We rent handling machines to packing halls and press shops. We need a four-axis palletizing robot arm that picks up cartons and blanks, carries them over, turns them and sets them down. A unit stays with one customer for some weeks, then moves to the next. It is taught by people with an hour's instruction, knocked by loads and trucks, and returned dusty.

It must travel as one load, controls included, on a fork truck, and work on the day it arrives, once it is anchored and plugged in. The load must stay level throughout, also while power is off. The arm must not sink when power fails, and a trapped person must be freed without drive power. Our technicians must be able to exchange the controls or the arm's wiring at the customer's site.

| Need | Target or limit |
|---|---|
| Volume | 300 a year |
| Payload, gripper included | 10 kg at 1,508 mm from the waist axis |
| Overload on the tool face | 300 N downward at any reach, arm held |
| Waist turn; tool turn | at least ±150°; ±180° |
| Speed | at least 150°/s; tool 300°/s |
| Repeatability | ±0.5 mm |
| Floor space, over the feet | at most 850 × 850 mm |
| Height, parked with the upper arm upright | at most 2,200 mm |
| Mass | at most 300 kg |
| Fork truck | forks up to 60 mm thick |
| Supply | single-phase 220 V, 4.2 kW |
| Protection | IP54 |
| Tool face | ISO 9409-1-50-4-M6 |
| Floor fixing | M16 anchors |

---

**What the load asks of each joint**

I put the shoulder 200 mm ahead of the waist axis and the tool axis 110 mm ahead of the wrist pivot. That leaves 1,198 mm between shoulder and wrist. Links of 660 and 610 mm reach it with the elbow still 38° short of straight: √(660² + 610² + 2·660·610·cos 38.2°) = 1,200 mm. The arm never passes through its straight position, where control is lost.

If the wrist never tilts, the payload loads the drives as though it hung at the wrist pivot. At the shoulder that is 98.1 N × 1.20 m = 118 N m. The arm's own weight adds an estimated 195, so 313 in all. A cycloidal reducer of 105:1, rated at 412 N m, covers it, and a 1.5 kW motor gives 4.77 × 105 = 501 N m before losses. At the elbow, payload and a 4 kg wrist ask 14 × 9.81 × 0.61 = 84 N m, and the forearm about 15 more. The next smaller reducer is rated at 167, behind a 750 W motor.

The 300 N overload falls on the brakes. The shoulder sees 300 × 1.20 + 195 = 555 N m against 8 × 105 = 840. The elbow sees 300 × 0.61 + 39 = 222 against 2.4 × 105 = 252, which is the tighter of the two. Without power they hold the loaded arm too: 313 of 840, and 99 of 252.

I could set the elbow motor and its reducer down on the turret and drive the forearm through a link. That takes about 8 kg off the elbow and saves 8 × 9.81 × 0.63 = 49 N m at the shoulder. The shoulder has 99 to spare, so I keep the drive at the elbow and save a link, a lever and their bearings.

Planetary reducers with 5 arcmin of play would let the tool wander 2.2 mm at full reach. Cycloidal ones with about 1 arcmin hold it to 0.4, which decides the three main axes.

**Keeping the carton level**

A motor at the wrist could level the load, but it adds mass where it weighs most and needs a brake of its own for when power fails. Two rods and a bell crank do it with no power. The rear rod runs from a bracket on the turret to the crank at the elbow, and the front rod from there to the wrist.

A parallelogram fails near its dead centre. The front rod's pivots lie 120 mm ahead of and 112 above elbow and wrist. With the forearm 20° above level its lever is still 164 × sin 23° = 64 mm. The controller stops the forearm there, and at plumb below. The rear rod's lever never falls under 105 mm. Under 300 N the wrist's moment is about 37 N m, so the front rod carries 580 N.

If the software fails, two lugs on the forearm's nose meet a tongue in the wrist at 23° above level and 95° below it. At the upper stop the elbow's peak torque puts 412 / 0.056 = 7.3 kN into the front rod. An 18 × 2 mm steel tube, 610 mm between eyes, buckles at π²EI/L² = 18 kN. Right- and left-hand threads let me set each rod's length by turning it.

For the tool axis, a motor standing on the wrist would be the first thing to be knocked. I build a frameless 200 W motor into the housing, over a 50:1 strain-wave reducer whose crossed roller bearing carries the tool flange.

**A waist with cables through it**

A motor in line under the waist would block the only sheltered way up for the wiring. I use a hollow reducer, 32.54:1, and stand the motor 92 mm to one side. Its 22-tooth pinion drives a 70-tooth centre gear, 103.5:1 in all. The harness rises through a sleeve of 39 mm bore and hangs free for 0.9 m, so 170° of turn twists it by 190° a metre. The cables for elbow and tool pass the shoulder in a conduit and run on inside the hollow upper arm. Polyurethane buffers stand 1° beyond each main axis's range.

**Castings above, welded frame below**

At 300 a year I sand-cast the main bodies. Sand cores give closed hollow links, which pressure die casting cannot. Upper arm, forearm, crank and wrist are A356-T6, because their mass loads the shoulder. Base and turret are ductile iron, because theirs doesn't. The process asks for draft, 6 to 7 mm walls in the links, openings for the cores and 3 mm of stock on most machined faces. At its waist the upper arm is about 126 × 65 mm with 7 mm walls, 4.5 under its shallow flute. Even the shoulder's full 1,029 N m gives only about 15 MPa there. Both its reducer seats are cut in one set-up, so that the axes stay parallel.

A separate control cabinet would mean a second load and a cable across the floor. I put the controls inside the pedestal, a welded frame of 40 × 4 mm tube, 550 mm square and 800 high. The height follows from the 580 mm mounting plate, which passes between rails 600 mm apart. The base is turned by 37°. Square to the frame, its bolts would land on the tubes under the top plate. Sheet panels and the folded door close on foam, and the arm's covers on rubber gaskets. The hood over the waist motor is vacuum-formed ABS.

On bare forks a sideways jolt of about 0.28 g would tip the robot: its centre of mass lies an estimated 745 mm above them, and they reach at most 205 mm to either side. So four U-shaped straps, folded from 35 × 8 mm flat bar, are welded under the lower front and rear rails. They close round the forks, and leave the floor and its sockets within reach. The robot's whole 2.6 kN, hung on the two straps round one fork, bends each with 1.3 kN × 178 mm / 4 = 58 N m, which gives 155 MPa, against 235 at yield. Two chains must go with every unit, and aren't in the model yet. They run from 18 mm holes in the gussets to the truck, so that the robot can't slide off the forks' tips.

Door and pendant stop buttons act through a safety relay. Three buttons on the door lift one brake each, from the standby supply or an outside battery. A lifted shoulder or elbow brake drops the arm, so nobody caught under it is freed safely yet: a prop and that battery must be added to each unit.

**Building and servicing it**

The frame is welded first, then drilled and reamed for the base. Waist reducer, turret and base go together on the bench and are bolted down from inside the pedestal. Shoulder drive, upper arm, forearm, crank, wrist and rods follow, then harness, hood and controls. On site, the far panel comes off from outside and the whole mounting plate slides out, once its leads to door, floor and frame are undone and the arm is unplugged. The arm's wiring ends in one plug, which passes the 130 mm hole in the top plate, so the arm lifts off with its harness, once the air tube is pulled off at the floor. To exchange the harness alone, that plug must first come off its cables, because the sleeve is only 39 mm wide. Rewiring its 46 poles on site is still to be tried; if that fails, smaller plugs must replace it.

**Check against the brief**

| Target | Verdict |
|---|---|
| 300 a year | met: sand casting, turning, laser cutting and folding suit it; not costed |
| 10 kg at 1,508 mm | met: 1,510 mm; shoulder at 76% of its rating, elbow at 59% |
| 300 N overload | met by calculation; the elbow brake has 13% in hand |
| Waist and tool turn | met: ±170°, ±360° |
| Speed | met: 3,000 rpm gives 174°/s at the waist, 171 at shoulder and elbow, 360 at the tool |
| ±0.5 mm | to be tested |
| Floor space | met: 750 mm |
| Parked height | met: 1,982 mm |
| Mass | met by estimate: 268 kg with the fork pockets; to be weighed |
| Forks | met: pockets 75 mm high and 170 wide inside, with the leads below unplugged |
| 4.2 kW | power met by calculation, with a cap; current not yet: all motors at full power and the 24 V supply would add up to 4.19 kW before losses, which leaves 10 W for those. So the controller slows the arm before the four drives together take more than 3.8 kW, losses included. The 24 V supply takes 0.24 / 0.88 = 0.27 at an assumed 88% efficiency, which makes 4.07. No unit goes out before the cap is set. It may lengthen the cycle; the current drawn is to be tested, and looks too high: 18.5 A at a power factor of 1, but about 28 at the 0.65 usual for plain rectifiers, on a 20 A breaker. Power-factor correction or a lower cap must come first |
| IP54 | to be tested |
| Tool face, anchors | met: 31.5 mm bore and four M6 on 50 mm; 18 mm holes |
| Knocks; an hour's teaching; work on day one | not shown: blows to be worked out, the rest tried with a customer's crew |

Some weak spots stay open. The flange comes no lower than 662 mm above the floor, so the bottom layers of a pallet need a raised pallet or a long gripper. A lower pedestal would cure that but not hold the controls. The buyer must say whether that will do. The frame twists at the waist's peak torque, by about 2.6 mm at full reach if the panels add nothing, so the arm must settle before it places. The nose lugs protect the rods but not the bearings: 7.3 kN, 120 mm off the wrist's middle, puts some 30 kN on a small ball bearing, so such a crash means new ones. It also twists the wrist's 16 mm lever plate with 7.3 kN × 56 mm = 410 N m: some 120 MPa of shear in its 50 mm neck, where cast A356-T6 yields at about 95. So that must be checked for cracks, and before release plate and bearings must be made stronger and the rod pins worked out. The tool axis has no brake, so a carton can swing round when power fails; that too is a question to the buyer. More than half the mass sits above the top plate, so the robot travels slowly and works only when anchored. Slow driving alone won't keep it on the forks: they must be in their pockets, and the frame chained to the truck. The pockets take 3 of the 35 kg that were left below the mass limit.

design.py (build123d, millimetres) builds the pieces and their assembly, and ends with product, the parts list, where each made piece names the folder of its shop programs. Its other words: bodies: what moves as one, the first standing still; joins: how the copies of a body hold; joints: a tree, each at 0 in the pose drawn; stops: copies that meet at the end of a range; loops: pins that close a linkage; couples: gears, screws, belts and cables; cables: drawn only; order: each copy with the way it comes from, and how far; show: about six seconds of the product at work; stands: false if it is held, hung or bolted down; mounted: what a wall, door or bench holds; yearly: how many are made in a year; spec: the ratings, loads, sizes and flows of such a product; drives: what moves each axis; tools: tool points with their payload; unit: two parts of one bought reducer or screw. Part 1 of 5:

FILE: design.py
"""Four-axis palletizing arm, 10 kg at 1508 mm, on a pedestal that holds its controls.

x is the reach, z is up; upper arm, crank and rods lie on the -y side, and the door faces -x.
"""

import math
from bisect import bisect
from functools import cache
from itertools import accumulate
from types import SimpleNamespace as Sizes

from build123d import *


def polar(radius, angle, at=(0, 0)):
    return (at[0] + radius * math.cos(math.radians(angle)), at[1] + radius * math.sin(math.radians(angle)))


def bolt_circle(count, diameter, start=0, at=(0, 0)):
    return [polar(diameter / 2, start + k * 360 / count, at) for k in range(count)]


def along(angle, *points, at=(0, 0)):
    """Points given along a ray and to the left of it."""
    return [polar(v, angle + 90, polar(u, angle, at)) for u, v in points]


def corners(half_x, half_y, at=(0, 0)):
    return [(at[0] + i * half_x, at[1] + j * half_y) for i, j in ((-1, -1), (1, -1), (1, 1), (-1, 1))]


def two_rows(outer, middle, rise):
    """The two groups of three screws on the carrier of a cycloidal reducer."""
    return [(way * x, z) for way in (-1, 1) for x, z in ((outer, -rise), (middle, 0), (outer, rise))]


# ---------------------------------------------------------------- axes
PEDESTAL_HEIGHT = 800
SHOULDER = (200, 390)  # ahead of the waist axis, above the base face
UPPER_ARM, FOREARM = 660, 610
TOOL_OFFSET, TOOL_DROP = 110, 78  # from the wrist pivot
FOREARM_DROOP = 1.2
REAR_PIVOT, FRONT_PIVOT = (-190, 82), (120, 112)  # short sides of the two parallelograms
REAR_ROD_Y, FRONT_ROD_Y = -132, -120
WAIST_RANGE, SHOULDER_RANGE, ELBOW_RANGE, TOOL_RANGE = (-170, 170), (-36, 76), (-53, 57), (-360, 360)
OVERRUN = 1  # from the end of a range to its buffer
FOREARM_STOPS = (-23, 95)  # below level, where nose and wrist meet: 20 short of the front rod's dead centre, and 9 before that rod reaches the upper arm

# ---------------------------------------------------------------- shop standards
PITCH = {3: 0.5, 4: 0.7, 5: 0.8, 6: 1, 8: 1.25, 10: 1.5, 12: 1.75, 14: 2, 16: 2}
CLEAR = {3: 3.4, 4: 4.5, 5: 5.5, 6: 6.6, 8: 9, 10: 11, 12: 13.5, 14: 15.5, 16: 17.5}
CAP_HEAD = {3: (5.5, 2.5), 4: (7, 3), 5: (8.5, 4), 6: (10, 5), 8: (13, 6), 10: (16, 8), 12: (18, 10), 14: (21, 12), 16: (24, 14)}  # ISO 4762: head, key
BUTTON_HEAD = {3: (5.7, 1.65, 2), 4: (7.6, 2.2, 2.5), 5: (9.5, 2.75, 3), 6: (10.5, 3.3, 4)}  # ISO 7380: head, height, key
GLAND_PITCH = 1.5  # EN 60423
KEY_DEPTH = 2.8  # DIN 6885, in the hub, for keys 6 wide
STOCK, REAM_STOCK, LEAD_IN = 3, 0.3, 0.5
EDGE_BREAK = 0.3  # on cut edges that a hand meets
DRAFT, CAST_FILLET = 1, 4  # the upright walls of the castings lean from their parting
PILOT_PLAY, SHAFT_PLAY, BEARING_GRIP = 0.04, 0.03, 0.01
CORD, GROOVE_WIDTH, GROOVE_DEPTH = 2, 2.8, 1.5  # O-rings
GASKET, LID_GASKET = Sizes(thick=2, gap=1.6), Sizes(thick=1, gap=0.8)  # flat rubber, free and squeezed
PIPE_PLUG = Sizes(d=10, pitch=1, length=8, thread=12, drilled=16, passage=6)  # DIN 906
ZERO_NOTCH = Sizes(width=3, depth=3, length=12, corner=1.25)  # a pair across each axis lies in line at zero

# ---------------------------------------------------------------- bought drives, to catalogue sizes
MOTOR_130 = Sizes(frame=130, corner=28, flange=12, pilot=110, spigot=6, pcd=145, screw=8, shaft=22, collar=28, step=10, reach=50, key=6, stator=108, brake=48, cap=80, cap_length=28)
WAIST_MOTOR, SLIM_BRAKE = Sizes(**vars(MOTOR_130) | {"brake": 22, "cap_length": 24}), 100
MOTOR_80 = Sizes(frame=80, corner=14, flange=8, pilot=70, spigot=3, pcd=90, screw=6, shaft=19, collar=22, step=5, reach=35, key=6, stator=88, brake=34, cap=66, cap_length=28)
# Heights run from the carrier's output face toward the motor
RV_50C = Sizes(carrier=150, body=182, outside=222, nose=6, under=32, over=56, length=70, bore=74, case_holes=bolt_circle(8, 204, 22.5), case_screw=10, screw=10, thread=24, face_seal=88, ratio=32.54,
               holes=[polar(60, 120 * k + a) for k in range(3) for a in (-25, 0, 25)])
RV_40E = Sizes(carrier=135, body=160, outside=190, nose=6, under=31, over=55, length=74, bore=40, case_holes=bolt_circle(16, 175, 11.25), case_screw=8, holes=two_rows(40, 43, 29), screw=14, thread=24, face_seal=56, ratio=105)
RV_20E = Sizes(carrier=105, body=124, outside=145, nose=5, under=25, over=45, length=63, bore=34, case_holes=bolt_circle(16, 135, 11.25), case_screw=6, holes=two_rows(30, 35, 22), screw=10, thread=22, face_seal=42, ratio=105)
WAVE_20 = Sizes(output=56, body=72, outside=93, pilot=67, nose=2, under=20, over=30, length=34, generator=49, bore=9, case_holes=bolt_circle(6, 82, 30), case_screw=5, holes=bolt_circle(6, 32, 30), screw=5, thread=9, ratio=50)
B_6811, B_6005, B_6003, B_6901 = (55, 72, 9), (25, 47, 12), (17, 35, 10), (12, 24, 6)  # bore, outside, width
CRANK_SEAT, WRIST_SEAT = (bearing[1] - BEARING_GRIP for bearing in (B_6005, B_6003))  # M7
CENTRE_SEAT = B_6811[1] + BEARING_GRIP  # H7: the inner ring is tight on the centre gear, and the outer ring, which stands still to the mesh force, slides in
J4_SEAT = B_6901[1] + BEARING_GRIP  # H7: the outer rings slide, and a wave washer loads them
WAVE_WASHER = Sizes(bore=19.5, outside=23.6, thick=0.25, free=1.3, gap=1, waves=3)
SLEEVE_SEAL, WRIST_SEAL, J4_SEAL = (45, 58, 7), (22, 35, 5), (12, 20, 4)
CRANK_CLIP, WRIST_CLIP = Sizes(groove=49.5, width=1.85, thick=1.75, ring=4.4, lug=6.4), Sizes(groove=37, width=1.6, thick=1.5, ring=3.4, lug=5.4)  # DIN 472, 47 and 35
END_CAP = (B_6005[1], 7)
ROD_END = Sizes(bore=12, ball=22, width=16, eye=32, housing=12, length=50, shank=17.5, collar=22, thread=22)  # ISO 12240-4, series K, size 12
SMALL_BUFFER, LARGE_BUFFER = Sizes(d=20, length=8, screw=6, stud=7), Sizes(d=30, length=12, screw=8, stud=12)  # struck on their faces
SHOULDER_WASHER = (15, 28, 2.5)  # ISO 7089, hardened

# ---------------------------------------------------------------- pedestal
HALF_WIDTH, TUBE, TUBE_WALL, TUBE_CORNER = 275, 40, 4, 6
POST_AT, OPENING = HALF_WIDTH - TUBE / 2, HALF_WIDTH - TUBE
TOP_PLATE, FOOT_PLATE, LOWER_RAIL = 15, 12, 105
POST_LENGTH = PEDESTAL_HEIGHT - TOP_PLATE - FOOT_PLATE
SILL, LINTEL = LOWER_RAIL + TUBE, PEDESTAL_HEIGHT - TOP_PLATE - TUBE
CROSS_MEMBER_AT = 90
FOOT, FOOT_CORNER, FOOT_AT, ANCHOR_AT, ANCHOR_HOLE = 150, 20, 300, 335, 18
GUSSET = Sizes(length=80, height=88, thick=10, land=5, eye=(27, 33), eye_d=18)  # the eye takes a chain to the fork truck
FORK_POCKET = Sizes(width=170, height=75, thick=8, bend=8, length=35, at=120)  # inside; no longer than its rail is wide, so that the floor can pass
PANEL_SCREW_AT, FLOOR_SCREW_AT = 170, 150  # along a rail
PLATE_HOLE_SPAN, PLATE_HOLE_SHIFT = 400, 10  # in the rear posts
POST_HOLES = [(PLATE_HOLE_SHIFT, way * PLATE_HOLE_SPAN / 2) for way in (-1, 1)]
RAIL_FACE_HOLES, RAIL_SIDE_HOLES = ([(0, way * at) for way in (-1, 1)] for at in (PANEL_SCREW_AT, FLOOR_SCREW_AT))
SHEET, BEND = 1.5, 1.5
FOAM = Sizes(thick=3, gap=2, front=7, width=8)  # round the panels and the floor
PANEL_SPACER = Sizes(bore=4.3, d=7.24, hole=7.2)  # self-clinching, under their screws
SERVICE = Sizes(width=506, height=664, flange=20, seal=6)  # the far panel lies on the frame, and comes off from outside
SERVICE_SCREWS = corners(FLOOR_SCREW_AT, (LINTEL - SILL + TUBE) / 2)
PANEL = Sizes(width=2 * (OPENING - FOAM.gap), height=LINTEL - SILL - 2 * FOAM.gap, flange=30, side=20)
DOOR = Sizes(width=2 * OPENING - 5, height=LINTEL - SILL - 5, flange=15.5, side=12, short=30)
DOOR_MIDDLE = (SILL + LINTEL) / 2
DOOR_STOP = Sizes(width=402, height=560, corner=38, thick=3)  # its opening
DOOR_SEAT = Sizes(thick=3, depth=12, joint=0.2)  # a hoop of flat bar in that opening, on whose edge the seal closes
DOOR_SEAL = Sizes(width=15, thick=7)
HINGE_SCREW_Y, HINGE_SCREW_RISES = 205, (7, 16)  # from sill and lintel
HINGE_PIN, HINGE_PIN_D, DOOR_SWING = (-268.5, 225.5), 5, 124
INLET_AT, SIGNALS_AT, PENDANT_SOCKET_AT, AIR_INLET_AT, INLET_HOLE = (-170, 150), (-170, -150), (-100, 170), (-170, 0), 25.5  # in the floor
# On the door: to the right of its middle, and above the floor.
STOP_AT, START_AT, ISOLATOR_AT, LOCK_AT = (-170, 688), (-170, 554), (-170, 466), (139, 194)
UPPER_LOCK_AT, RELEASE_AT = (95, 2 * DOOR_MIDDLE - LOCK_AT[1]), [(-55 + 40 * k, STOP_AT[1]) for k in range(3)]  # lock and brake release buttons behind the pendant
CAM = Sizes(flat=30, tip=36, land=9, half=21, ramp=3, thick=3)
VENT_AT, VENT, VENT_HOLE, VENT_SCREWS = [(-112, 326), (112, 326)], 150, 124, corners(68, 68)
BUTTON_HOLE, LOCK_HOLE = 22.5, 22  # IEC 60947-5-1 buttons
HOOK = Sizes(width=70, thick=2, back=46, depth=28, front=22, at=(35, 600), tongue=14, taper=10, window=92)
LEAD_HOOK_AT = (0, 620)  # on the service panel
PENDANT_DEPTH = 70
DOOR_EARTH, FRAME_EARTH, PANEL_EARTH, FLOOR_EARTH = (-70, 520), (20, 200), (190, 705), (-120, 100)
STUD_FOOT, LOCK_WASHER = 0.8, (5.3, 10, 0.6)
CLAMP = Sizes(bore=24, height=17, on_door=(-135, 620), on_lintel=(-100, POST_AT))  # for the door's cables
# On the mounting plate, likewise
PLATE, PLATE_EARTH = Sizes(width=506, height=580, thick=4), (-225, 300)
DRIVE_HEIGHT, DRIVE_SCREW_SPAN = 170, 184
LARGE_DRIVES, SMALL_DRIVES, CONTROLLER_AT = [(-175, 600), (-80, 600)], [(5, 600), (75, 600)], (165, 600)
DIN_RAIL_AT, DIN_SCREW_SPAN = (0, 390), 420
FILTER_AT, FILTER_SCREW_SPAN, RESISTOR_AT, RESISTOR_SCREW_SPAN = (-180, 240), 110, (150, 215), 150
BRAKE_BOARD = Sizes(length=120, width=90, thick=1.6, holes=corners(55, 40), at=(-80, 270), spacer=10, pegs=[], supply=(-50, 22), release=(-50, -8), battery=(-44, -38), buttons=(8, -38),
                    brakes=[(46, 30 - 24 * k) for k in range(3)])
CONNECTOR = Sizes(length=120, width=43, base=40, hood=56, grip=16, at=(-5, 185), holes=corners(66, 16), entries=(16, 42), entry_height=22)  # size 24 heavy-duty connector
HARNESS_WAY = 130  # in the top plate; the arm's plug passes it

# ---------------------------------------------------------------- base (heights above its face, connector box toward -x)
BASE_TURN = -37
BASE = Sizes(radius=177, height=126, wall=11, well=158, box=179, box_half=99, under_deck=38, screw_seat=40, spot=20, seat=56, deck=59, bore=60, lug=195, lug_radius=18, lug_height=8)
BASE_BOLTS, BASE_BOSS, BASE_THREAD = bolt_circle(4, 300, 45), 46, 28
BASE_DOWELS, DOWEL, DOWEL_DEPTH = [(BASE.lug, 0), (-162, 0)], 10, 12
DIAMOND_PIN = Sizes(shank=6, length=9, head=10, grip=0.012)  # DIN 6321 C, in the second of those holes
WAIST_SEAL = Sizes(bore=330, rebate=370, seat=124, spigot=130)  # V-ring in the seam
WINDOW = Sizes(width=130, height=46, at=90, corner=10, depth=38)
COVER = Sizes(thick=2, height=143, half=101, depth=32, holes=corners(78, 24, (0, WINDOW.at)), thread=11)
CELL_AT = 26.5
BATTERY_BOARD = Sizes(length=116, width=36, thick=1.6, holes=[(-53, 0), (53, 0)], spacer=8, standoff=5.4, plug=(0, 0), pegs=[(way * CELL_AT + u, 0) for way in (-1, 1) for u in (-8.5, 8.5)])
BASE_FIXTURE, FIXTURE_HOLE = bolt_circle(6, 216, 30), 6.6  # for the screws that hold it on the mill
BATTERY_WAY, BATTERY_WAY_D = (-120, 0), 24
WAIST_STOP = Sizes(at=(146, 122), rib=16, stock=1.5, root=36, flare=136, reach=155, tooth=(133, 160), block=(40, 44), block_top=109)  # a rib under the turret, and a tooth in the well
WAIST_DRAIN = Sizes(angle=60, height=47, radius=60, seal=9)  # from under the reducer
WAIST_ZERO = 188
SLEEVE = Sizes(bore=39, outside=45, flange=84, thick=4, play=0.1, seal=78, top=198)

# ---------------------------------------------------------------- turret (heights above the base face)
TURRET = Sizes(radius=173, lip=177, parting=130, under=132, lip_top=145, deck=190, rim=200, rim_inside=165, boss=116, relief=174, cavity=164, skirt=163, track=157, root=3)
J1_FLANGE = BASE.seat + RV_50C.over
MODULE, PINION_TEETH, GEAR_TEETH, BACKLASH = 2, 22, 70, 0.1
J1_MOTOR_AT, J1_MOTOR_SEAT = (-MODULE * (PINION_TEETH + GEAR_TEETH) / 2, 0), 188
J1_POCKET = (MOTOR_130.frame + 3, MOTOR_130.frame + 3, MOTOR_130.corner + 1.5)  # length, width and corner
PINION_WAY, PINION_FLOOR, J1_BEARING_AT, SLEEVE_WAY = 54, 122, 160, 48
THREADS = Sizes(j1_case=24, j1_motor=15, j2_case=18, j2_motor=15, j3_case=17, j3_motor=14, j4_case=12, j4_cover=8, clip=10, deck=10, hood=18, pad=12)  # depths
SUN = Sizes(top=136, flange=90, spigot=62, holes=bolt_circle(6, 76))
GEAR = Sizes(width=18, bore=48, shoulder=60, recess=5, counterbore=(10, 6))
PINION = Sizes(width=24, length=44, hub=34)
TURRET_FIXTURE = [polar(140, a) for a in (10, 55, 80, 125, 235)]  # for the screws that hold it on the mill, plugged afterwards
WAIST_CLAMP, TURRET_EARTH = Sizes(bore=36, seat=42, wall=7, skirt=4, low=12, width=14, foot=3, screws=[(44, -12), (44, 12)]), (66, 40)
WAIST_WAYS = {0: 4.5, 22.5: 4, 45: 5, 90: 9, 135: 9, 180: 5, 225: 6.5, 270: 4.5, 315: 4.5, 337.5: 4}  # angle and diameter of each cable in that clamp
GREASE_PORT = Sizes(height=161, top=179, face=-178, screw=10, pad=38, thread=12, depth=95)
SEAM_TAB = Sizes(width=14, face=179, height=13)
# New grease goes in on one side of each reducer and drives the old out on the other
WAIST_VENT, SHOULDER_PORT = (0, 62), Sizes(angle=90, y=-45)
WALL = Sizes(outside=-94, inside=-76, top=337, rear=-58, cheek=268, toe=-128, front=92)
CABLE_BOX = Sizes(rear=-24, face=-105, band=-112, band_height=25, gland=(32, 243), gland_d=25, spot=(72, 2), wall=13)
J2_CARRIER, J2_MOTOR_FACE, TOWER_RADIUS, TOWER_FOOT = -126, -28, 100, (35, 146)
J2_FLANGE, J2_MOTOR_PAD = J2_CARRIER + RV_40E.over, 2 * TOWER_RADIUS - 12
STOP_EAR = Sizes(thick=28, root=70, overhang=100, tip=137, face=-93)  # on the tower, for the upper arm's buffers
SHOULDER_ZERO, ELBOW_ZERO = -45, 90
BRACKET = Sizes(thick=20, rear=-72, front=-28, foot=194, screws=[(-46, 214), (-46, 243)], dowel=(-44, 316), eye=18, pin_seat=6, edge_thread=(6, 10))
BRACKET_EYE, BRACKET_DOWEL = (SHOULDER[0] + REAR_PIVOT[0], SHOULDER[1] + REAR_PIVOT[1]), 8
HOOD = Sizes(radius=171, wall=3, play=0.08, draft=1.5, near=-73, jog=(2, 28), corner=32, edge=20, front=108, screws=(90, 118, 146), screw_height=211, way=(-12, 46, 272))
HOOD_ROOF, HOOD_COLLAR = [(-190, 304), (-70, 385), (56, 448)], [(80, 486), (160, 496)]

# ---------------------------------------------------------------- upper arm (from the shoulder axis)
ARM = Sizes(inner=-97, outer=-162, hub=102, top=80, flank=2050, edge=13, wall=7)
SHOULDER_PLATE, SHOULDER_BOSS, SHOULDER_DISH = -140, -146, (93, 36, 99)  # dish: radius, and radius and height of its apex
SCREW_PAD = Sizes(at=41.5, length=92, width=34)
J3_CARRIER, J3_MOTOR_FACE = -120, -15
J3_FLANGE = J3_CARRIER + RV_20E.over
ELBOW_PLATE, ELBOW_DISH = -134, (70, 42, 70)
CARRIER_RECESS = 3
ARM_GLAND, ARM_GLAND_D = (-30, 524), 20
# Lugs on the inner face, with a buffer on each flank
SHOULDER_LUG = Sizes(at=(0, 0), angle=90, radius=119, side=32, buffer=LARGE_BUFFER)
ELBOW_LUG = Sizes(at=(0, UPPER_ARM), angle=-52, radius=93, side=20, buffer=SMALL_BUFFER)
LUG_STOCK, LUG_WALL, LUG_CORNER = 2.5, 16, 6
ELBOW_DRAIN, ELBOW_SUMP = Sizes(angle=65, y=-125.5), (40, 6)
ARM_EARTH, ARM_EARTH_FACE = (20, 566), -114
ARM_FIXTURE = [polar(81, 90), polar(81, 195), polar(62, 15, (0, UPPER_ARM)), polar(62, 120, (0, UPPER_ARM))]  # for the screws that hold it while it is machined; they then drain the skirts
SHOULDER_CONDUIT, ELBOW_CONDUIT = 22, 21
CLAMP_HEIGHTS, CLAMP_SPAN, CLAMP_SPOT, CLAMP_BOSS = (162, 490), 48, (20, 3), 12
CLAMP_POINTS = [(way * CLAMP_SPAN / 2, z) for z in CLAMP_HEIGHTS for way in (-1, 1)]
SADDLE = Sizes(length=60, width=22, thick=12, squeeze=0.75, screw=6)  # in the hollow, on those screws
CONDUIT_Y = ARM.outer + ARM.wall + SHOULDER_CONDUIT / 2
STUB = Sizes(flange=100, thick=8, pilot=30, pilot_length=4, shoulder=31, screws=[(0, -41), (0, 41)])

# ---------------------------------------------------------------- forearm (from the elbow axis)
HUB = Sizes(radius=80, near=-94, cavity=116, back=-36, counterbore=147)
FOREARM_ROWS = [  # x, near side, far side, half depth
    (30, -84, -24, 60), (90, -72, -6, 55), (160, -52, 17, 50), (260, -36, 28, 43), (400, -29, 28, 35), (540, -25, 25, 27), (FOREARM, -24, 24, 22)]
FOREARM_WALL, FOREARM_FULLNESS = 6, 6
NOSE = Sizes(radius=26, half=28, floor=-23, clip=20, way=30, lip=23, lip_thick=2)
ELBOW_EAR = Sizes(near=-94.5, far=-62, root=70, tip=102, thick=11, heel=(55, 32))  # for the upper arm's buffers
TONGUE = Sizes(angles=(-17, 8), tip=28, face=32, root=70, corner=10)  # in the wrist's fork, between the two lugs of the nose
PADS, PAD = [(195, 0), (470, 0)], Sizes(face=32, length=112, width=46, window=(76, 28), screws=[(-47, 0), (47, 0)], gland=-17, air=17, thick=2)
PAD_GLAND_D, AIR_UNION_D, AIR_PITCH = 16, 12, 1
HYBRID = Sizes(seat=3, barrel=17, mated=10, d=22, height=30, outlet=22, reach=34)  # M17 plugs for the tool motor and its encoder
CLAMP_BOSSES = [(352, -4), (528, -4)]
ELBOW_PORT, FOREARM_EARTH = Sizes(angle=165, y=-46), (20, -58)
CLIP = Sizes(thick=2, foot=84, web=40, depth=44, foot_height=22, height=38, out=80, screws=[(66, -32), (66, 32)], gland=61)

# ---------------------------------------------------------------- crank, rods and wrist
CRANK = Sizes(outer=-192, inner=-167, crease=-5, swing=22, parting=-168.5, hub=33, tip=20, boss=18, hub_in=-156, hub_out=-195, seat=-159, way=41, pocket=9)
CRANK_CLIP_AT = CRANK.seat - 2 * B_6005[2]
PIN = Sizes(head=18, head_length=3, seat=15, screw=6, thread=12)
END_WASHER = Sizes(d=32, thick=6, screw=8, thread=18)
REAR_TUBE, FRONT_TUBE = (22, 4), (18, 2)
ROD_PLUG = Sizes(spigot=13.8, inside=20, collar=18, collar_length=10, flats=15, flat_length=7, stud=36, screw=12, gap=26, relief=4, relief_depth=1.3)
WRIST = Sizes(ear=25, slot=30, near=-78, far=50, plate=(-72, -56), front=128, under=-24, web=14, radius=47.5, bottom=-32, top=38, lever=17)
WRIST_EARTH = (45, 39.5)  # on the far web
# Steps of the bore for the built-in tool motor
J4 = Sizes(chamber=78, ledge=16, stator=60, stator_seat=-8, coil=54, deck=-11, grease=-23, grease_d=54, pilot_depth=5, shield=9, shield_rim=3, shield_play=0.12, lid=5, lid_rim=2.5, gland=27,
           shield_screws=bolt_circle(3, 69, 30), lid_screws=bolt_circle(4, 86, 45), encoder_screws=bolt_circle(2, 42), wire_way=(0, 26), wire_way_d=8, bush=5, rotor=(16, 30))
# Tool face to ISO 9409-1-50-4-M6
FLANGE = Sizes(d=66, thick=16, land=63, land_length=6, pilot=31.5, pilot_depth=6, recess=1.5, holes=bolt_circle(4, 50, 45), screw=6, thread=9, pin=polar(25, 0), pin_d=6, pin_depth=8, counterbore=(9, 11), notch=9)


# ================================================================ modelling aids
def level(z):
    return Plane.XY.offset(z)


def side(y):
    """Sketch plane with x and z as they stand; it faces -y."""
    return Plane.XZ.offset(-y)


def end(x):
    """Sketch plane with y and z as they stand; it faces +x."""
    return Plane.YZ.offset(x)


NEAR, FAR = Rot(90, 0, 0), Rot(-90, 0, 0)  # turn a piece's z toward -y and +y


def near(y, at=(0, 0)):
    return Pos(at[0], y, at[1]) * NEAR


def far(y, at=(0, 0)):
    return Pos(at[0], y, at[1]) * FAR


def up(z, at=(0, 0)):
    return Pos(*at, z)


def down(z, at=(0, 0)):
    return Pos(*at, z) * Rot(180, 0, 0)


def half_section(*points):
    """Radii and heights, to be revolved about z."""
    with BuildSketch(Plane.XZ) as profile:
        Polygon(*[p for p, q in zip(points, points[1:] + points[:1]) if math.dist(p, q) > 1e-6], align=None)
    return profile.sketch


def discs(plane, d, points=((0, 0),)):
    with BuildSketch(plane) as sketch:
        with Locations(*points):
            Circle(d / 2)
    return sketch.sketch


def oblongs(plane, length, width, points=((0, 0),), corner=0):
    with BuildSketch(plane) as sketch:
        with Locations(*points):
            RectangleRounded(length, width, corner) if corner else Rectangle(length, width)
    return sketch.sketch


def outline(plane, *points, corner=0):
    with BuildSketch(plane) as sketch:
        Polygon(*points, align=None)
        if corner:
            fillet(sketch.vertices(), corner)
    return sketch.sketch


def between(plane, u0, u1, v0, v1, corner=0):
    return oblongs(plane, abs(u1 - u0), abs(v1 - v0), [((u0 + u1) / 2, (v0 + v1) / 2)], corner)


def drill(plane, points, *steps, back=False, lead=0, above=0):
    """Stepped holes, (diameter, depth) for each step, into the plane's front or, with back, into its back."""
    way, first = 1 if back else -1, steps[0][0] / 2
    edge, start = [(0, -above), (first + lead, -above), (first + lead, 0)], lead
    for d, depth in steps:
        edge += [(d / 2, start), (d / 2, depth)]
        start = depth
    cutter = Solid.revolve(half_section(*[(r, way * z) for r, z in edge + [(0, start)]]).face(), 360, Axis.Z)
    add([plane.location * Pos(*p) * cutter for p in points], mode=Mode.SUBTRACT)


def tapped(d, depth):
    """A blind thread, and the run of its drill beyond."""
    return (d, depth), (d - PITCH[d], depth + 3 * PITCH[d])


def reamed(d, depth):
    """A blind hole for a dowel, and the run of its drill beyond."""
    return (d, depth), (d - REAM_STOCK, depth + 2)


def face_groove(plane, at, bore, back=False):
    """For an O-ring of that bore."""
    with BuildSketch(plane) as groove:
        with Locations(at):
            Circle(bore / 2 + GROOVE_WIDTH)
            Circle(bore / 2, mode=Mode.SUBTRACT)
    extrude(groove.sketch, GROOVE_DEPTH if back else -GROOVE_DEPTH, mode=Mode.SUBTRACT)


def port_plane(axis, radius, port):
    """Tangent to a housing round a level axis, at its grease plug."""
    x, z = polar(1, port.angle)
    return Plane((axis[0] + radius * x, port.y, axis[1] + radius * z), z_dir=(x, 0, z))


def zero_notch(plane, root, angle, at=(0, 0), back=False, length=ZERO_NOTCH.length):
    """Into a rim from the plane, down to the radius root."""
    with BuildSketch(plane) as notch:
        with Locations(polar(root + 6, angle, at)):
            RectangleRounded(12, ZERO_NOTCH.width, ZERO_NOTCH.corner, rotation=angle)
    extrude(notch.sketch, length if back else -length, mode=Mode.SUBTRACT)


def turned(*points):
    with BuildPart() as piece:
        revolve(half_section(*points), Axis.Z)
    return piece.part


def plug_hole(plane, at, depth, passage=0):
    """For a pipe plug; a narrower passage may go on from the tap drill's point to that depth. Both drills end in their points."""
    p, r, slope = PIPE_PLUG, (PIPE_PLUG.d - PIPE_PLUG.pitch) / 2, math.tan(math.radians(59))
    drill(plane, [at], (p.d, p.thread), (2 * r, depth), above=1)
    point = [(p.passage / 2, -depth - (r - p.passage / 2) / slope), (p.passage / 2, -passage), (0, -passage - p.passage / 2 / slope)] if passage else [(0, -depth - r / slope)]
    add(plane.location * Pos(*at) * turned((0, -depth), (r, -depth), *point), mode=Mode.SUBTRACT)


def ring_section(bore, outside, length, edge=0.3):
    r, big = bore / 2, outside / 2
    return [(r, edge), (r + edge, 0), (big - edge, 0), (big, edge), (big, length - edge), (big - edge, length), (r + edge, length), (r, length - edge)]


def ring(*sizes):
    return turned(*ring_section(*sizes))


def flange_on(start, stop, thick, radius, height):
    """Folds a flange down along the sheet's edge from start to stop; the sheet lies to the left, under z = 0, and height is measured outside."""
    way = (Vector(*stop) - Vector(*start)).normalized()
    outer = radius + thick
    with BuildSketch(Plane(Vector(*start), x_dir=way.cross(Vector(0, 0, 1)), z_dir=-way)) as bend:
        with Locations((0, -outer)):
            Circle(outer)
            Circle(radius, mode=Mode.SUBTRACT)
            Rectangle(outer, outer, align=Align.MIN, mode=Mode.INTERSECT)
        with Locations((radius, -height)):
            Rectangle(thick, height - outer, align=Align.MIN)
    extrude(bend.sketch, math.dist(start, stop), dir=way)


def tray(width, height, ends, sides, short=0):
    """A sheet with its face on z = 0 and four flanges folded down; those at the ends stop short of the corners."""
    u, v = width / 2 - BEND - SHEET, height / 2 - BEND - SHEET
    extrude(oblongs(Plane.XY, 2 * u, 2 * v), -SHEET)
    for way in (1, -1):
        flange_on((way * (u - short), way * v), (-way * (u - short), way * v), SHEET, BEND, ends)
        flange_on((way * u, -way * v), (way * u, way * v), SHEET, BEND, sides)


def deburred(folded):
    """A tray with both edges broken along the rim of each flange."""
    with BuildPart() as piece:
        add(folded)
        rims = [f for f in piece.faces().filter_by(Plane.XY) if f.center().Z < -BEND - SHEET]
        chamfer([e for rim in rims for e in rim.edges() if e.length > 2 * SHEET], EDGE_BREAK)
    return piece.part


def gear_outline(plane, teeth):
    """Involute spur teeth at 20 degrees, the first one on +x."""
    pitch = MODULE * teeth / 2
    base, tip, root = pitch * math.cos(math.radians(20)), pitch + MODULE, pitch - 1.25 * MODULE

    def involute(r):
        angle = math.acos(min(base / r, 1))
        return math.degrees(math.tan(angle) - angle)

    def half(r):
        return 90 / teeth - math.degrees(BACKLASH / 2 / pitch) + involute(pitch) - involute(r)

    low = max(base, root + 0.35 * MODULE)
    foot = half(low) + math.degrees(0.22 * MODULE / root)
    with BuildSketch(plane) as wheel:
        with BuildLine():
            for k in range(teeth):
                at = 360 * k / teeth
                for way in (-1, 1):
                    ThreePointArc(*[polar(r, at + way * half(r)) for r in (low, (low + tip) / 2, tip)])
                    Line(polar(low, at + way * half(low)), polar(root, at + way * foot))
                Line(polar(tip, at - half(tip)), polar(tip, at + half(tip)))
                Line(polar(root, at + foot), polar(root, at + 360 / teeth - foot))
        make_face()
    return wheel.sketch


def beam_section(x, y0, y1, half):
    """A full oval across the forearm, leaning in from the parting at z = 0 by the draft."""
    y, wide, edges = (y0 + y1) / 2, (y1 - y0) / 2, []
    for high in (half, -half):
        lean = math.tan(math.radians(1.5 * DRAFT)) * half
        turns = [k * math.pi / 400 for k in range(401)]
        rise = [abs(math.sin(t)) ** (2 / FOREARM_FULLNESS) if 0 < k < 400 else 0 for k, t in enumerate(turns)]
        fine = [Vector(x, y + (wide - lean * r) * math.copysign(abs(math.cos(t)) ** (2 / FOREARM_FULLNESS), math.cos(t)), high * r) for t, r in zip(turns, rise)]
        run = [0, *accumulate((b - a).length for a, b in zip(fine, fine[1:]))]
        spots = [(bisect(run, s := run[-1] * k / 12) - 1, s) for k in range(1, 12)]
        points = [fine[0], *(fine[i] + (fine[i + 1] - fine[i]) * ((s - run[i]) / (run[i + 1] - run[i])) for i, s in spots), fine[-1]]
        ways = [Vector(0, -lean, way * high).normalized() * (run[-1] / 12) for way in (1, -1)]
        edges.append(Edge.make_spline(points, ways, parameters=list(range(13)), scale=False))
    return Face(Wire(edges))


def beam_sections(start, stop, wall=0, count=13):
    """Sections at even steps, on curves that pass through the forearm's rows without overshoot."""
    rows = FOREARM_ROWS
    rates = [[(v - u) / (b[0] - a[0]) for u, v in zip(a, b)] for a, b in zip(rows, rows[1:])]
    slopes = [rates[0], *([2 * p * q / (p + q) if p * q > 0 else 0 for p, q in zip(a, b)] for a, b in zip(rates, rates[1:])), rates[-1]]
    sections = []
    for i in range(count):
        x = start + (stop - start) * i / (count - 1)
        k = min(bisect([r[0] for r in rows], x) - 1, len(rows) - 2)
        h = rows[k + 1][0] - rows[k][0]
        t = (x - rows[k][0]) / h
        _, y0, y1, half = [(1 + 2 * t) * (1 - t) ** 2 * a + t * (1 - t) ** 2 * h * p + t * t * (3 - 2 * t) * b + t * t * (t - 1) * h * q for a, b, p, q in zip(rows[k], rows[k + 1], slopes[k], slopes[k + 1])]
        sections.append(beam_section(x, y0 + wall, y1 - wall, half - wall))
    return sections


def parted_pad(sketch, y0, y1):
    """Adds the sketch, drawn on side(y1), from there to y0; both ends fall away from the parting at z = 0 by the draft."""
    half = max(abs(v.Z) for v in (sketch.bounding_box().min, sketch.bounding_box().max)) + 1
    lean = half * math.tan(math.radians(1.5 * DRAFT))
    with BuildPart() as pad:
        extrude(sketch, y1 - y0)
        extrude(outline(end(-1000), (y0, 0), (y0 + lean, -half), (y1 - lean, -half), (y1, 0), (y1 - lean, half), (y0 + lean, half)), 2000, mode=Mode.INTERSECT)
    add(pad.part)


def teardrop(plane, at, radius, apex, rise):
    """Two circles, the smaller one rise above the other, and their tangents."""
    slope = math.degrees(math.asin((radius - apex) / abs(rise)))
    way, tip = math.copysign(1, rise), (at[0], at[1] + rise)
    with BuildSketch(plane) as drop:
        with BuildLine():
            wide = ThreePointArc(*[polar(radius, way * a, at) for a in (slope, -90, 180 - slope)])
            narrow = ThreePointArc(*[polar(apex, way * a, tip) for a in (slope, 90, 180 - slope)])
            Line(wide @ 0, narrow @ 0)
            Line(wide @ 1, narrow @ 1)
        make_face()
    return drop.sketch


# ================================================================ base
def base_plan(z, inset=0):
    with BuildSketch(level(z)) as plan:
        Circle(BASE.radius - inset)
        with Locations((inset - BASE.box - STOCK - 1, 0)):
            Rectangle(BASE.box / 2, 2 * (BASE.box_half - inset), align=(Align.MIN, Align.CENTER))
        fillet([v for v in plan.vertices() if v.X < -BASE.radius / 2], 6)
    return plan.sketch


@cache
def base_body():
    with BuildPart() as base:
        extrude(base_plan(-STOCK), BASE.height + STOCK, taper=DRAFT)
        extrude(between(level(-STOCK), BASE.radius - 30, BASE.lug + BASE.lug_radius, -BASE.lug_radius, BASE.lug_radius, BASE.lug_radius - 1), BASE.lug_height + STOCK, taper=5)
        # Spigot for the waist seal, and the well for the reducer with the tooth of the waist stop
        extrude(discs(level(BASE.height), WAIST_SEAL.bore + 2 * STOCK), WAIST_SEAL.spigot + STOCK - BASE.height, taper=3 * DRAFT)
        extrude(discs(level(BASE.deck), 2 * BASE.well), BASE.height, taper=-DRAFT, mode=Mode.SUBTRACT)
        floor = [e for e in base.edges().filter_by_position(Axis.Z, BASE.deck - 0.1, BASE.deck + 0.1)]
        fillet(floor, 4)
        stop, behind, swing = WAIST_STOP, 180 - BASE_TURN, WAIST_RANGE[1] + OVERRUN
        with BuildSketch(level(BASE.deck - 5)) as block:
            with Locations(polar(stop.at[0] + 1, behind)):
                RectangleRounded(*stop.block, 10, rotation=behind)
        extrude(block.sketch, stop.block_top - BASE.deck + 5, taper=2 * DRAFT)
        flanks = [along(way * swing - BASE_TURN, *[(u, way * (stop.rib / 2 + SMALL_BUFFER.length)) for u in stop.tooth[::way]]) for way in (1, -1)]
        tooth = outline(level(stop.at[1]), *flanks[0], *flanks[1])
        extrude(tooth, WAIST_SEAL.spigot - stop.at[1], taper=DRAFT)
        extrude(tooth, stop.block_top - 1 - stop.at[1], taper=-DRAFT)
    return base.part


@cache
def base_core():
    """The hollow under the deck, between the bolt bosses, and the cable way."""
    with BuildPart() as core:
        with BuildSketch(level(-STOCK)) as hollow:
            add(base_plan(0, BASE.wall + 2))
            with Locations(*BASE_BOLTS):
                Circle(BASE_BOSS / 2, mode=Mode.SUBTRACT)
            with Locations(BASE_DOWELS[1]):
                Circle(15, mode=Mode.SUBTRACT)
            offset(amount=-5)
            offset(amount=5)
        extrude(hollow.sketch, BASE.under_deck + STOCK, taper=2 * DRAFT)
        fillet(core.faces().sort_by(Axis.Z)[-1].edges(), 4)
        extrude(discs(level(0), BASE.bore - 3 * STOCK), BASE.deck + 20, taper=DRAFT)
    return core.part


@cache
def base_casting():
    with BuildPart() as base:
        add(base_body())
        add(base_core(), mode=Mode.SUBTRACT)
    return base.part


def base_radius(z):
    return BASE.radius - (z + STOCK) * math.tan(math.radians(DRAFT))


DRAIN_PLUG = Plane((*polar(base_radius(WAIST_DRAIN.height), WAIST_DRAIN.angle), WAIST_DRAIN.height), z_dir=(*polar(1, WAIST_DRAIN.angle), 0))
DRAIN_AT, DRAIN_DEPTH = polar(WAIST_DRAIN.radius, WAIST_DRAIN.angle), BASE.radius - WAIST_DRAIN.radius + 3
BASE_NOTCH = (BASE.radius - 2 - ZERO_NOTCH.depth, WAIST_ZERO - BASE_TURN)


def make_base():
    with BuildPart() as base:
        add(base_casting())
        split(bisect_by=Plane.XY)
        split(bisect_by=end(-BASE.box))
        split(bisect_by=level(WAIST_SEAL.spigot), keep=Keep.BOTTOM)
        extrude(discs(level(WAIST_SEAL.seat), WAIST_SEAL.rebate).cut(discs(level(WAIST_SEAL.seat), WAIST_SEAL.bore)), 10, mode=Mode.SUBTRACT)
        drill(level(0), BASE_BOLTS, *tapped(16, BASE_THREAD), back=True)
        drill(level(0), BASE_DOWELS[:1], (DOWEL, BASE.lug_height), back=True)
        drill(level(0), BASE_DOWELS[1:], *reamed(DOWEL, DOWEL_DEPTH), back=True)
        drill(level(BASE.under_deck), RV_50C.holes, (BASE.spot, BASE.screw_seat - BASE.under_deck), (CLEAR[RV_50C.screw], 30), back=True)
        drill(level(BASE.deck), [(0, 0)], (RV_50C.carrier + PILOT_PLAY, BASE.deck - BASE.seat), (BASE.bore, 30), lead=LEAD_IN)
        drill(level(BASE.deck), [BATTERY_WAY], (BATTERY_WAY_D, 30))
        drill(level(BASE.deck), BASE_FIXTURE, (FIXTURE_HOLE, 30))
        drill(level(BASE.seat), [DRAIN_AT], (WAIST_DRAIN.seal + 2 * CORD, GROOVE_DEPTH), (PIPE_PLUG.passage, BASE.seat - WAIST_DRAIN.height))
        plug_hole(DRAIN_PLUG, (0, 0), DRAIN_DEPTH)
        zero_notch(level(WAIST_SEAL.seat), *BASE_NOTCH)
        extrude(oblongs(end(-BASE.box), WINDOW.width, WINDOW.height, [(0, WINDOW.at)], WINDOW.corner), WINDOW.depth, mode=Mode.SUBTRACT)
        drill(end(-BASE.box), COVER.holes, *tapped(5, COVER.thread), back=True)
    return base.part


def make_connector_cover():
    """Its face lies on z = 0, and its y is the height above the base face."""
    with BuildPart() as cover:
        u, low = COVER.half - COVER.thick, 2
        extrude(between(Plane.XY, -u, u, low, low + COVER.height), -COVER.thick)
        flange_on((u, low), (u, low + COVER.height), COVER.thick, COVER.thick, COVER.depth)
        flange_on((-u, low + COVER.height), (-u, low), COVER.thick, COVER.thick, COVER.depth)
        drill(Plane.XY, COVER.holes, (CLEAR[5], COVER.thick))
        drill(Plane.XY, [(x, WINDOW.at) for x, _ in BATTERY_BOARD.holes], (BATTERY_BOARD.standoff, COVER.thick))
    return cover.part


def make_cover_gasket():
    with BuildPart() as gasket:
        extrude(oblongs(Plane.XY, WINDOW.width + 44, WINDOW.height + 22, [(0, WINDOW.at)], 6), GASKET.thick)
        extrude(oblongs(Plane.XY, WINDOW.width, WINDOW.height, [(0, WINDOW.at)], WINDOW.corner), GASKET.thick, mode=Mode.SUBTRACT)
        drill(Plane.XY, COVER.holes, (CLEAR[5], GASKET.thick), back=True)
    return gasket.part


def sleeve_section():
    """z = 0 is the base's seat; an O-ring in the flange's rebate keeps the grease in, and presses the flange into the carrier."""
    r, big, rim, low, top = SLEEVE.bore / 2, SLEEVE.outside / 2, SLEEVE.flange / 2 - 0.05, SLEEVE.play, SLEEVE.top - BASE.seat
    return [(r + 1, low), (SLEEVE.seal / 2, low), (SLEEVE.seal / 2, GROOVE_DEPTH), (rim, GROOVE_DEPTH), (rim, SLEEVE.thick), (big, SLEEVE.thick), (big, top - 2), (big - 0.7, top), (r + 1, top), (r, top - 1), (r, low + 1)]


def make_cable_sleeve():
    return turned(*sleeve_section())


# ================================================================ turret
def motor_holes(motor, at=(0, 0)):
    return bolt_circle(4, motor.pcd, 45, at)


def motor_seat(plane, at, motor, depth, back=False):
    """The pilot bore, and the step for the O-ring round the pilot."""
    drill(plane, [at], (motor.pilot + 2 * GROOVE_WIDTH, GROOVE_DEPTH), back=back)
    drill(plane.offset(GROOVE_DEPTH if back else -GROOVE_DEPTH), [at], (motor.pilot + PILOT_PLAY, depth - GROOVE_DEPTH), back=back, lead=LEAD_IN)


def tower_outline(y):
    (x, z), (rear, front), throat = SHOULDER, TOWER_FOOT, polar(TOWER_RADIUS - 1, -65, SHOULDER)
    with BuildSketch(side(y)) as tower:
        with BuildLine():
            Polyline((front, TURRET.rim), (front, TURRET.deck - 10), (rear, TURRET.deck - 10), (rear, WALL.top), (x - 85, z + 32), (x, z), throat)
            ThreePointArc(throat, (front + 17, 257), (front, TURRET.rim))
        make_face()
        with Locations(SHOULDER):
            Circle(TOWER_RADIUS)
    return tower.sketch


def hood_plane(angle):
    """Square to the hood's wall at one of its screws, on the inside."""
    radius = HOOD.radius - HOOD.wall - (HOOD.screw_height - TURRET.rim) * math.tan(math.radians(HOOD.draft))
    return Plane((*polar(radius, angle), HOOD.screw_height), z_dir=(*polar(1, angle), math.tan(math.radians(HOOD.draft))))


@cache
def turret_casting():
    t, inside = TURRET, RV_50C.body / 2 - STOCK
    with BuildPart() as turret:
        with BuildSketch(Plane.XZ) as disc:
            Polygon((0, J1_BEARING_AT - STOCK), (44, J1_BEARING_AT - STOCK), (47, t.cavity), (inside - 1, t.cavity), (inside, J1_FLANGE - STOCK), (t.boss, J1_FLANGE - STOCK), (t.boss + 2, t.relief),
                    (t.skirt - 1, t.relief), (t.skirt, t.parting), (t.lip, t.parting), (t.lip - 0.4, t.lip_top), (t.radius + 1, t.lip_top + 2), (t.radius, t.deck), (0, t.deck), align=None)
            fillet([v for v in disc.vertices() if v.Y in (t.cavity, t.relief) and v.X > 50], 4)
            fillet([v for v in disc.vertices() if v.Y == t.deck and v.X > 50], 10)
        revolve(axis=Axis.Z)
        # Underneath: the boss round the pinion, the waist stop and the rib of the grease port
        extrude(discs(level(t.relief + 2), PINION_WAY + 20, [J1_MOTOR_AT]).cut(discs(level(t.relief + 2), 2 * inside + 12)), J1_FLANGE + 4 - t.relief)
        stop = WAIST_STOP
        rib = [(stop.rib / 2 + stop.stock, J1_FLANGE + 1), (stop.rib / 2 + stop.stock + 0.5, stop.flare), (stop.root / 2, t.relief + 2)]
        with BuildPart():
            extrude(outline(end(t.boss - 2), *rib, *[(-y, z) for y, z in reversed(rib)]), t.skirt - t.boss + 5)
            extrude(outline(side(stop.root), (stop.reach - 0.6, J1_FLANGE), (t.lip, J1_FLANGE), (t.lip, stop.flare), (stop.reach, stop.flare)), 2 * stop.root, mode=Mode.SUBTRACT)
        extrude(between(level(t.relief + 2), -13, 13, -t.skirt - 3, 2 - t.boss), GREASE_PORT.height - 13 - t.relief - 2)
        extrude(between(level(t.parting), -GREASE_PORT.pad / 2, GREASE_PORT.pad / 2, GREASE_PORT.face - STOCK - 0.5, -t.skirt - 3, 4), GREASE_PORT.top - t.parting, taper=1.5 * DRAFT)
        # Tab at the seam, for the zero notch
        extrude(outline(level(t.parting), *along(WAIST_ZERO, *[(u, way * SEAM_TAB.width / 2) for u, way in ((t.radius - 4, -1), (SEAM_TAB.face, -1), (SEAM_TAB.face, 1), (t.radius - 4, 1))])), SEAM_TAB.height + 2, taper=2 * DRAFT)
        # Rim on which the hood stands, and the lugs for its screws
        with BuildPart(mode=Mode.ADD):
            revolve(half_section((t.rim_inside, t.deck - 12), (t.radius + 0.3, t.deck - 12), (t.radius - 0.3, t.rim), (t.rim_inside + 1, t.rim)), Axis.Z)
            extrude(between(level(t.under), -t.lip, HOOD.front, WALL.outside - 12, t.lip), t.rim, mode=Mode.INTERSECT)
        lean, seat = math.tan(math.radians(HOOD.draft)), HOOD.radius - HOOD.wall - HOOD.play
        lug = Solid.revolve(half_section((151, t.deck - 2), (seat + 12 * lean, t.deck - 2), (seat - 21 * lean, t.rim + 21), (153, t.rim + 21)).face(), 20, Axis.Z)
        lug = Rot(0, 0, -10) * lug & extrude(between(level(t.deck - 2), 140, t.lip, -12, 12), 40, taper=2 * DRAFT, mode=Mode.PRIVATE)
        add([Rot(0, 0, a) * lug for a in HOOD.screws])
        # Side wall with the seat of the rod bracket, and the cable box
        extrude(outline(side(WALL.inside), (WALL.toe, t.deck - 8), (WALL.front, t.deck - 8), (WALL.front, WALL.top), (WALL.rear, WALL.top), (WALL.rear, WALL.cheek), (WALL.toe, t.rim)), WALL.inside - WALL.outside)
        extrude(between(side(WALL.outside), WALL.rear + 1, BRACKET.front, BRACKET.foot + 6, WALL.top - 3), 2)
        extrude(between(side(WALL.inside - 1), CABLE_BOX.rear, WALL.front, t.deck - 8, WALL.top, 4), WALL.inside - 1 - CABLE_BOX.face)
        extrude(between(side(WALL.inside - 1), TOWER_FOOT[0], WALL.front, t.deck - 8, WALL.top), WALL.inside - J2_FLANGE - 5)
        extrude(between(side(WALL.outside), CABLE_BOX.rear, WALL.front, WALL.top - CABLE_BOX.band_height, WALL.top, 4), WALL.outside - CABLE_BOX.band)
        # Shoulder tower, its stop ears and its rib
        extrude(tower_outline(J2_FLANGE), J2_FLANGE - J2_MOTOR_FACE + 8)
        extrude(discs(side(J2_FLANGE), 2 * TOWER_RADIUS - 4, [SHOULDER]), STOCK)
        extrude(discs(side(J2_MOTOR_FACE - 8), J2_MOTOR_PAD, [SHOULDER]), -8 - STOCK, taper=25)
        ear, face = STOP_EAR, SHOULDER_LUG.side / 2 + LARGE_BUFFER.length
        for way, limit in zip((1, -1), SHOULDER_RANGE):
            ray = SHOULDER_LUG.angle - limit + way * OVERRUN
            for start, y0, y1 in ((ear.root, J2_FLANGE + 1, J2_MOTOR_FACE - 8), (ear.overhang, ear.face, J2_FLANGE + 1)):
                plan = [(start, face), (ear.tip, face), (ear.tip, face + ear.thick), (start, face + ear.thick)]
                extrude(outline(side(y1), *along(ray, *[(u, way * v) for u, v in plan[::way]], at=SHOULDER), corner=3), y1 - y0)
        with BuildPart():
            extrude(between(level(t.deck - 5), HOOD.front + 3, HOOD.front + 21, J2_MOTOR_FACE - 16, 108), 135, taper=1.5 * DRAFT)
            extrude(outline(end(HOOD.front), (J2_MOTOR_FACE - 20, t.deck - 5), (112, t.deck - 5), (112, t.rim + 5), (J2_MOTOR_FACE - 20, 316)), 30, mode=Mode.INTERSECT)
        roots = turret.edges().filter_by(GeomType.LINE)
        fillet([e for e in roots if all(abs(v.Z - t.deck) < 0.01 and math.hypot(v.X, v.Y) < t.skirt - t.root for v in e.vertices())], t.root)
        # Cored: the reducer's seat and the way from the waist to the cable box
        drill(side(J2_FLANGE), [SHOULDER], (RV_40E.body - 2 * STOCK, RV_40E.length - RV_40E.over - 1), (MOTOR_130.pilot - 2 * STOCK, 60), above=10)
        extrude(between(side(CABLE_BOX.face + CABLE_BOX.wall), CABLE_BOX.rear + CABLE_BOX.wall, WALL.front - 15, t.deck + 14, 295, 12), -70, mode=Mode.SUBTRACT)
    return turret.part


def reducer_seat(rv):
    """Diameter and depth of the bore that takes a reducer's case."""
    return rv.body + PILOT_PLAY, rv.length - rv.over + 2


def about_shoulder(points):
    return [(SHOULDER[0] + x, SHOULDER[1] + z) for x, z in points]


# From the turret's underside: centre bearing, its shoulder, and the sleeve's seal
CENTRE_STEPS = [(CENTRE_SEAT, STOCK + B_6811[2]), (SLEEVE_SEAL[1] + 6, STOCK + B_6811[2] + 1), (SLEEVE_SEAL[1], STOCK + B_6811[2] + 1 + SLEEVE_SEAL[2])]
SHOULDER_PLUG = port_plane(SHOULDER, TOWER_RADIUS, SHOULDER_PORT)
TURRET_NOTCH, TOWER_NOTCH = (TURRET.lip - ZERO_NOTCH.depth, WAIST_ZERO), (TOWER_RADIUS - 1 - ZERO_NOTCH.depth, SHOULDER_ZERO, SHOULDER)

def make_turret():
    centre = [(0, 0)]
    with BuildPart() as turret:
        add(turret_casting())
        # Waist, from below
        split(bisect_by=level(J1_FLANGE))
        extrude(discs(level(TURRET.under), 2 * TURRET.lip + 40).cut(discs(level(TURRET.under), 2 * TURRET.track)), -STOCK, mode=Mode.SUBTRACT)  # track of the waist seal
        zero_notch(level(TURRET.under), *TURRET_NOTCH, back=True)
        for way in (-1, 1):  # seats of the buffers
            extrude(between(level(TURRET.under), TURRET.boss + 2, TURRET.lip, way * WAIST_STOP.rib / 2, way * (WAIST_STOP.rib / 2 + 20.2), 10), J1_FLANGE - TURRET.under, mode=Mode.SUBTRACT)
        drill(side(-WAIST_STOP.rib / 2), [WAIST_STOP.at], (SMALL_BUFFER.screw, WAIST_STOP.rib))
        drill(level(J1_FLANGE), centre, reducer_seat(RV_50C), back=True, lead=LEAD_IN)
        drill(level(J1_FLANGE), RV_50C.case_holes, *tapped(RV_50C.case_screw, THREADS.j1_case), back=True)
        drill(level(J1_BEARING_AT - STOCK), centre, *CENTRE_STEPS, (SLEEVE_WAY, 40), back=True, lead=LEAD_IN)
        drill(level(TURRET.deck), TURRET_FIXTURE, (FIXTURE_HOLE, TURRET.deck - TURRET.relief + 1))
        # Waist motor, from above
        extrude(oblongs(level(J1_MOTOR_SEAT), *J1_POCKET[:2], [J1_MOTOR_AT], J1_POCKET[2]), 20, mode=Mode.SUBTRACT)
        motor_seat(level(J1_MOTOR_SEAT), J1_MOTOR_AT, MOTOR_130, MOTOR_130.spigot + LEAD_IN)
        drill(level(TURRET.deck), [*WAIST_CLAMP.screws, TURRET_EARTH], *tapped(5, THREADS.deck))
        plug_hole(level(TURRET.deck), WAIST_VENT, TURRET.deck - TURRET.cavity + 1)
        drill(level(J1_MOTOR_SEAT), [J1_MOTOR_AT], (PINION_WAY, J1_MOTOR_SEAT - PINION_FLOOR))
        drill(level(J1_MOTOR_SEAT), motor_holes(MOTOR_130, J1_MOTOR_AT), *tapped(MOTOR_130.screw, THREADS.j1_motor))
        # Shoulder reducer and rod bracket, from the near side
        extrude(discs(side(J2_FLANGE), 2 * TOWER_RADIUS, [SHOULDER]), 2 * STOCK, mode=Mode.SUBTRACT)
        drill(side(J2_FLANGE), [SHOULDER], reducer_seat(RV_40E), lead=LEAD_IN)
        zero_notch(side(J2_FLANGE), *TOWER_NOTCH)
        drill(side(J2_FLANGE), about_shoulder(RV_40E.case_holes), *tapped(RV_40E.case_screw, THREADS.j2_case))
        extrude(between(side(WALL.outside), BRACKET.rear, BRACKET.front, BRACKET.foot, WALL.top), STOCK, mode=Mode.SUBTRACT)
        drill(side(WALL.outside), BRACKET.screws, (12, WALL.inside - WALL.outside))
        drill(side(WALL.outside), [BRACKET.dowel], (BRACKET_DOWEL, WALL.inside - WALL.outside))
        drill(side(CABLE_BOX.face), [CABLE_BOX.gland], CABLE_BOX.spot, (CABLE_BOX.gland_d, CABLE_BOX.wall + 1))
        split(bisect_by=side(GREASE_PORT.face), keep=Keep.BOTTOM)
        drill(side(GREASE_PORT.face), [(0, GREASE_PORT.height)], (GREASE_PORT.screw, GREASE_PORT.thread), (GREASE_PORT.screw - PITCH[10], GREASE_PORT.depth))
        # Shoulder motor, from the far side
        extrude(discs(side(J2_MOTOR_FACE), J2_MOTOR_PAD, [SHOULDER]), -2 * STOCK, mode=Mode.SUBTRACT)
        motor_seat(side(J2_MOTOR_FACE), SHOULDER, MOTOR_130, 30, back=True)
        drill(side(J2_MOTOR_FACE), motor_holes(MOTOR_130, SHOULDER), *tapped(MOTOR_130.screw, THREADS.j2_motor), back=True)
        for angle in HOOD.screws:
            drill(hood_plane(angle), centre, (5, THREADS.hood), above=1)
        plug_hole(SHOULDER_PLUG, (0, 0), PIPE_PLUG.drilled, passage=TOWER_RADIUS - MOTOR_130.pilot / 2 + 1)
    return turret.part


def tip_radius(teeth):
    return MODULE * (teeth + 2) / 2


def gear_section():
    seat, tip, recess, journal = J1_BEARING_AT - SUN.top, tip_radius(GEAR_TEETH), (SUN.spigot + PILOT_PLAY) / 2, (B_6811[0] + BEARING_GRIP) / 2
    top = seat + B_6811[2]
    return [(GEAR.bore / 2, GEAR.recess), (recess, GEAR.recess), (recess, LEAD_IN), (recess + LEAD_IN, 0), (tip, 0), (tip, GEAR.width), (GEAR.shoulder / 2, GEAR.width), (GEAR.shoulder / 2, seat),
            (journal, seat), (journal, top - LEAD_IN), (journal - LEAD_IN, top), (GEAR.bore / 2, top)]


def cut_teeth(teeth, width):
    extrude(discs(Plane.XY, 2 * tip_radius(teeth) + 2).cut(gear_outline(Plane.XY, teeth)), width, mode=Mode.SUBTRACT)


def make_centre_gear():
    with BuildPart() as gear:
        revolve(half_section(*gear_section()), Axis.Z)
        cut_teeth(GEAR_TEETH, GEAR.width)
        drill(level(GEAR.width), SUN.holes, GEAR.counterbore, (CLEAR[5], GEAR.width))
    return gear.part


def keyway(motor, start, length):
    """DIN 6885, on +x."""
    extrude(between(level(start), 0, motor.shaft / 2 + KEY_DEPTH, -motor.key / 2, motor.key / 2), length, mode=Mode.SUBTRACT)


def pinion_section():
    r, tip = MOTOR_130.shaft / 2, tip_radius(PINION_TEETH)
    return [(r, 0), (tip, 0), (tip, PINION.width), (PINION.hub / 2, PINION.width), (PINION.hub / 2, PINION.length), (r + LEAD_IN, PINION.length), (r, PINION.length - LEAD_IN)]


def make_waist_pinion():
    with BuildPart() as pinion:
        revolve(half_section(*pinion_section()), Axis.Z)
        cut_teeth(PINION_TEETH, PINION.width)
        keyway(MOTOR_130, 0, PINION.length)
    return pinion.part


def make_rod_bracket():
    """Lies flat; its x and y are the turret's x and z."""
    b, face = BRACKET, level(BRACKET.thick)
    with BuildPart() as bracket:
        with BuildSketch():
            with BuildLine():
                Polyline((b.rear, 350), (b.rear, b.foot), (b.front, b.foot), (b.front, 345))
                TangentArc((b.rear, 350), polar(b.eye, 135, BRACKET_EYE), tangent=(0, 1))
                TangentArc((b.front, 345), polar(b.eye, -40, BRACKET_EYE), tangent=(0, 1))
                ThreePointArc(*[polar(b.eye, a, BRACKET_EYE) for a in (135, 45, -40)])
            make_face()
        extrude(amount=b.thick)
        drill(face, b.screws, (CLEAR[12], b.thick))
        drill(face, [b.dowel], (BRACKET_DOWEL, b.thick))
        drill(face, [BRACKET_EYE], (ROD_END.bore, b.pin_seat), (PIN.screw, b.thick))
        drill(end(b.rear), [(b.dowel[1], b.thick / 2)], *tapped(*b.edge_thread), back=True)
    return bracket.part


@cache
def hood_body(inset):
    """The hood as a solid, inset from its outside; it runs on past the trimmed front edge."""
    front, step = HOOD.front + 20, J2_MOTOR_FACE + 4
    with BuildPart() as hood:
        with BuildSketch(side(200)) as roof:
            with BuildLine():
                ThreePointArc(*HOOD_ROOF)
                Polyline(HOOD_ROOF[2], *HOOD_COLLAR, (HOOD_COLLAR[1][0], 0), (HOOD_ROOF[0][0], 0), HOOD_ROOF[0])
            make_face()
            fillet([v for v in roof.vertices() if (round(v.X), round(v.Y)) == HOOD_ROOF[2]], 25)
            fillet([v for v in roof.vertices() if (round(v.X), round(v.Y)) == HOOD_COLLAR[0]], HOOD.corner)
            if inset:
                offset(amount=-inset)
        with BuildSketch(level(TURRET.rim)) as plan:
            Circle(HOOD.radius)
            Polygon((-200, HOOD.near), (HOOD.jog[0], HOOD.near), (HOOD.jog[1], step), (200, step), (200, -200), (-200, -200), align=None, mode=Mode.SUBTRACT)
            fillet([v for v in plan.vertices() if v.X < HOOD.jog[0] + 1], HOOD.corner)
            fillet([v for v in plan.vertices() if abs(v.X - HOOD.jog[1]) < 0.01], 20)
            if inset:
                offset(amount=-inset)
        extrude(plan.sketch, 320, taper=HOOD.draft)
        extrude(roof.sketch, 400, mode=Mode.INTERSECT)
        split(bisect_by=end(front), keep=Keep.BOTTOM)
        crown = [e for f in hood.faces() if f.normal_at().Z > 0.3 for e in f.edges()]
        fillet([e for e in crown if crown.count(e) == 1 and e.center().X < front - 0.1], HOOD.edge - inset)
    return hood.part


def make_hood():
    with BuildPart() as hood:
        add(hood_body(0))
        add(hood_body(HOOD.wall), mode=Mode.SUBTRACT)
        split(bisect_by=end(HOOD.front), keep=Keep.BOTTOM)
        split(bisect_by=level(TURRET.rim + HOOD.play))
        for angle in HOOD.screws:
            drill(hood_plane(angle), [(0, 0)], (CLEAR[5], 6), back=True, above=1)
        extrude(between(side(HOOD.near - 5), HOOD.way[0], HOOD.way[1], TURRET.rim - 20, HOOD.way[2], 12), HOOD.near, mode=Mode.SUBTRACT)  # for the arm's cables
    return hood.part


# ================================================================ upper arm
def arm_outline(y, inset=0):
    """Two hubs, and a hollow arc on each flank that touches both."""
    reach = ARM.flank + ARM.hub, ARM.flank + ARM.top
    height = (reach[0] ** 2 - reach[1] ** 2 + UPPER_ARM ** 2) / (2 * UPPER_ARM)
    low, high = math.degrees(math.asin(height / reach[0])), math.degrees(math.asin((height - UPPER_ARM) / reach[1]))
    waist = math.sqrt(reach[0] ** 2 - height ** 2) - ARM.flank
    with BuildSketch(side(y)) as shape:
        with BuildLine():
            hub = ThreePointArc(*[polar(ARM.hub - inset, a) for a in (low, -90, 180 - low)])
            top = ThreePointArc(*[polar(ARM.top - inset, a, (0, UPPER_ARM)) for a in (high, 90, 180 - high)])
            ThreePointArc(hub @ 0, (waist - inset, height), top @ 0)
            ThreePointArc(hub @ 1, (inset - waist, height), top @ 1)
        make_face()
    return shape.sketch


def about_lug(lug, *points):
    """Points given from a lug's middle, outward and to the left."""
    return along(lug.angle, *[(lug.radius + u, v) for u, v in points], at=lug.at)


def lug_flank(lug, way):
    """The seat of a buffer."""
    (x, z), (out_x, out_z) = *about_lug(lug, (0, way * lug.side / 2)), polar(way, lug.angle + 90)
    return Plane((x, ARM.inner + lug.side / 2, z), z_dir=(out_x, 0, out_z))
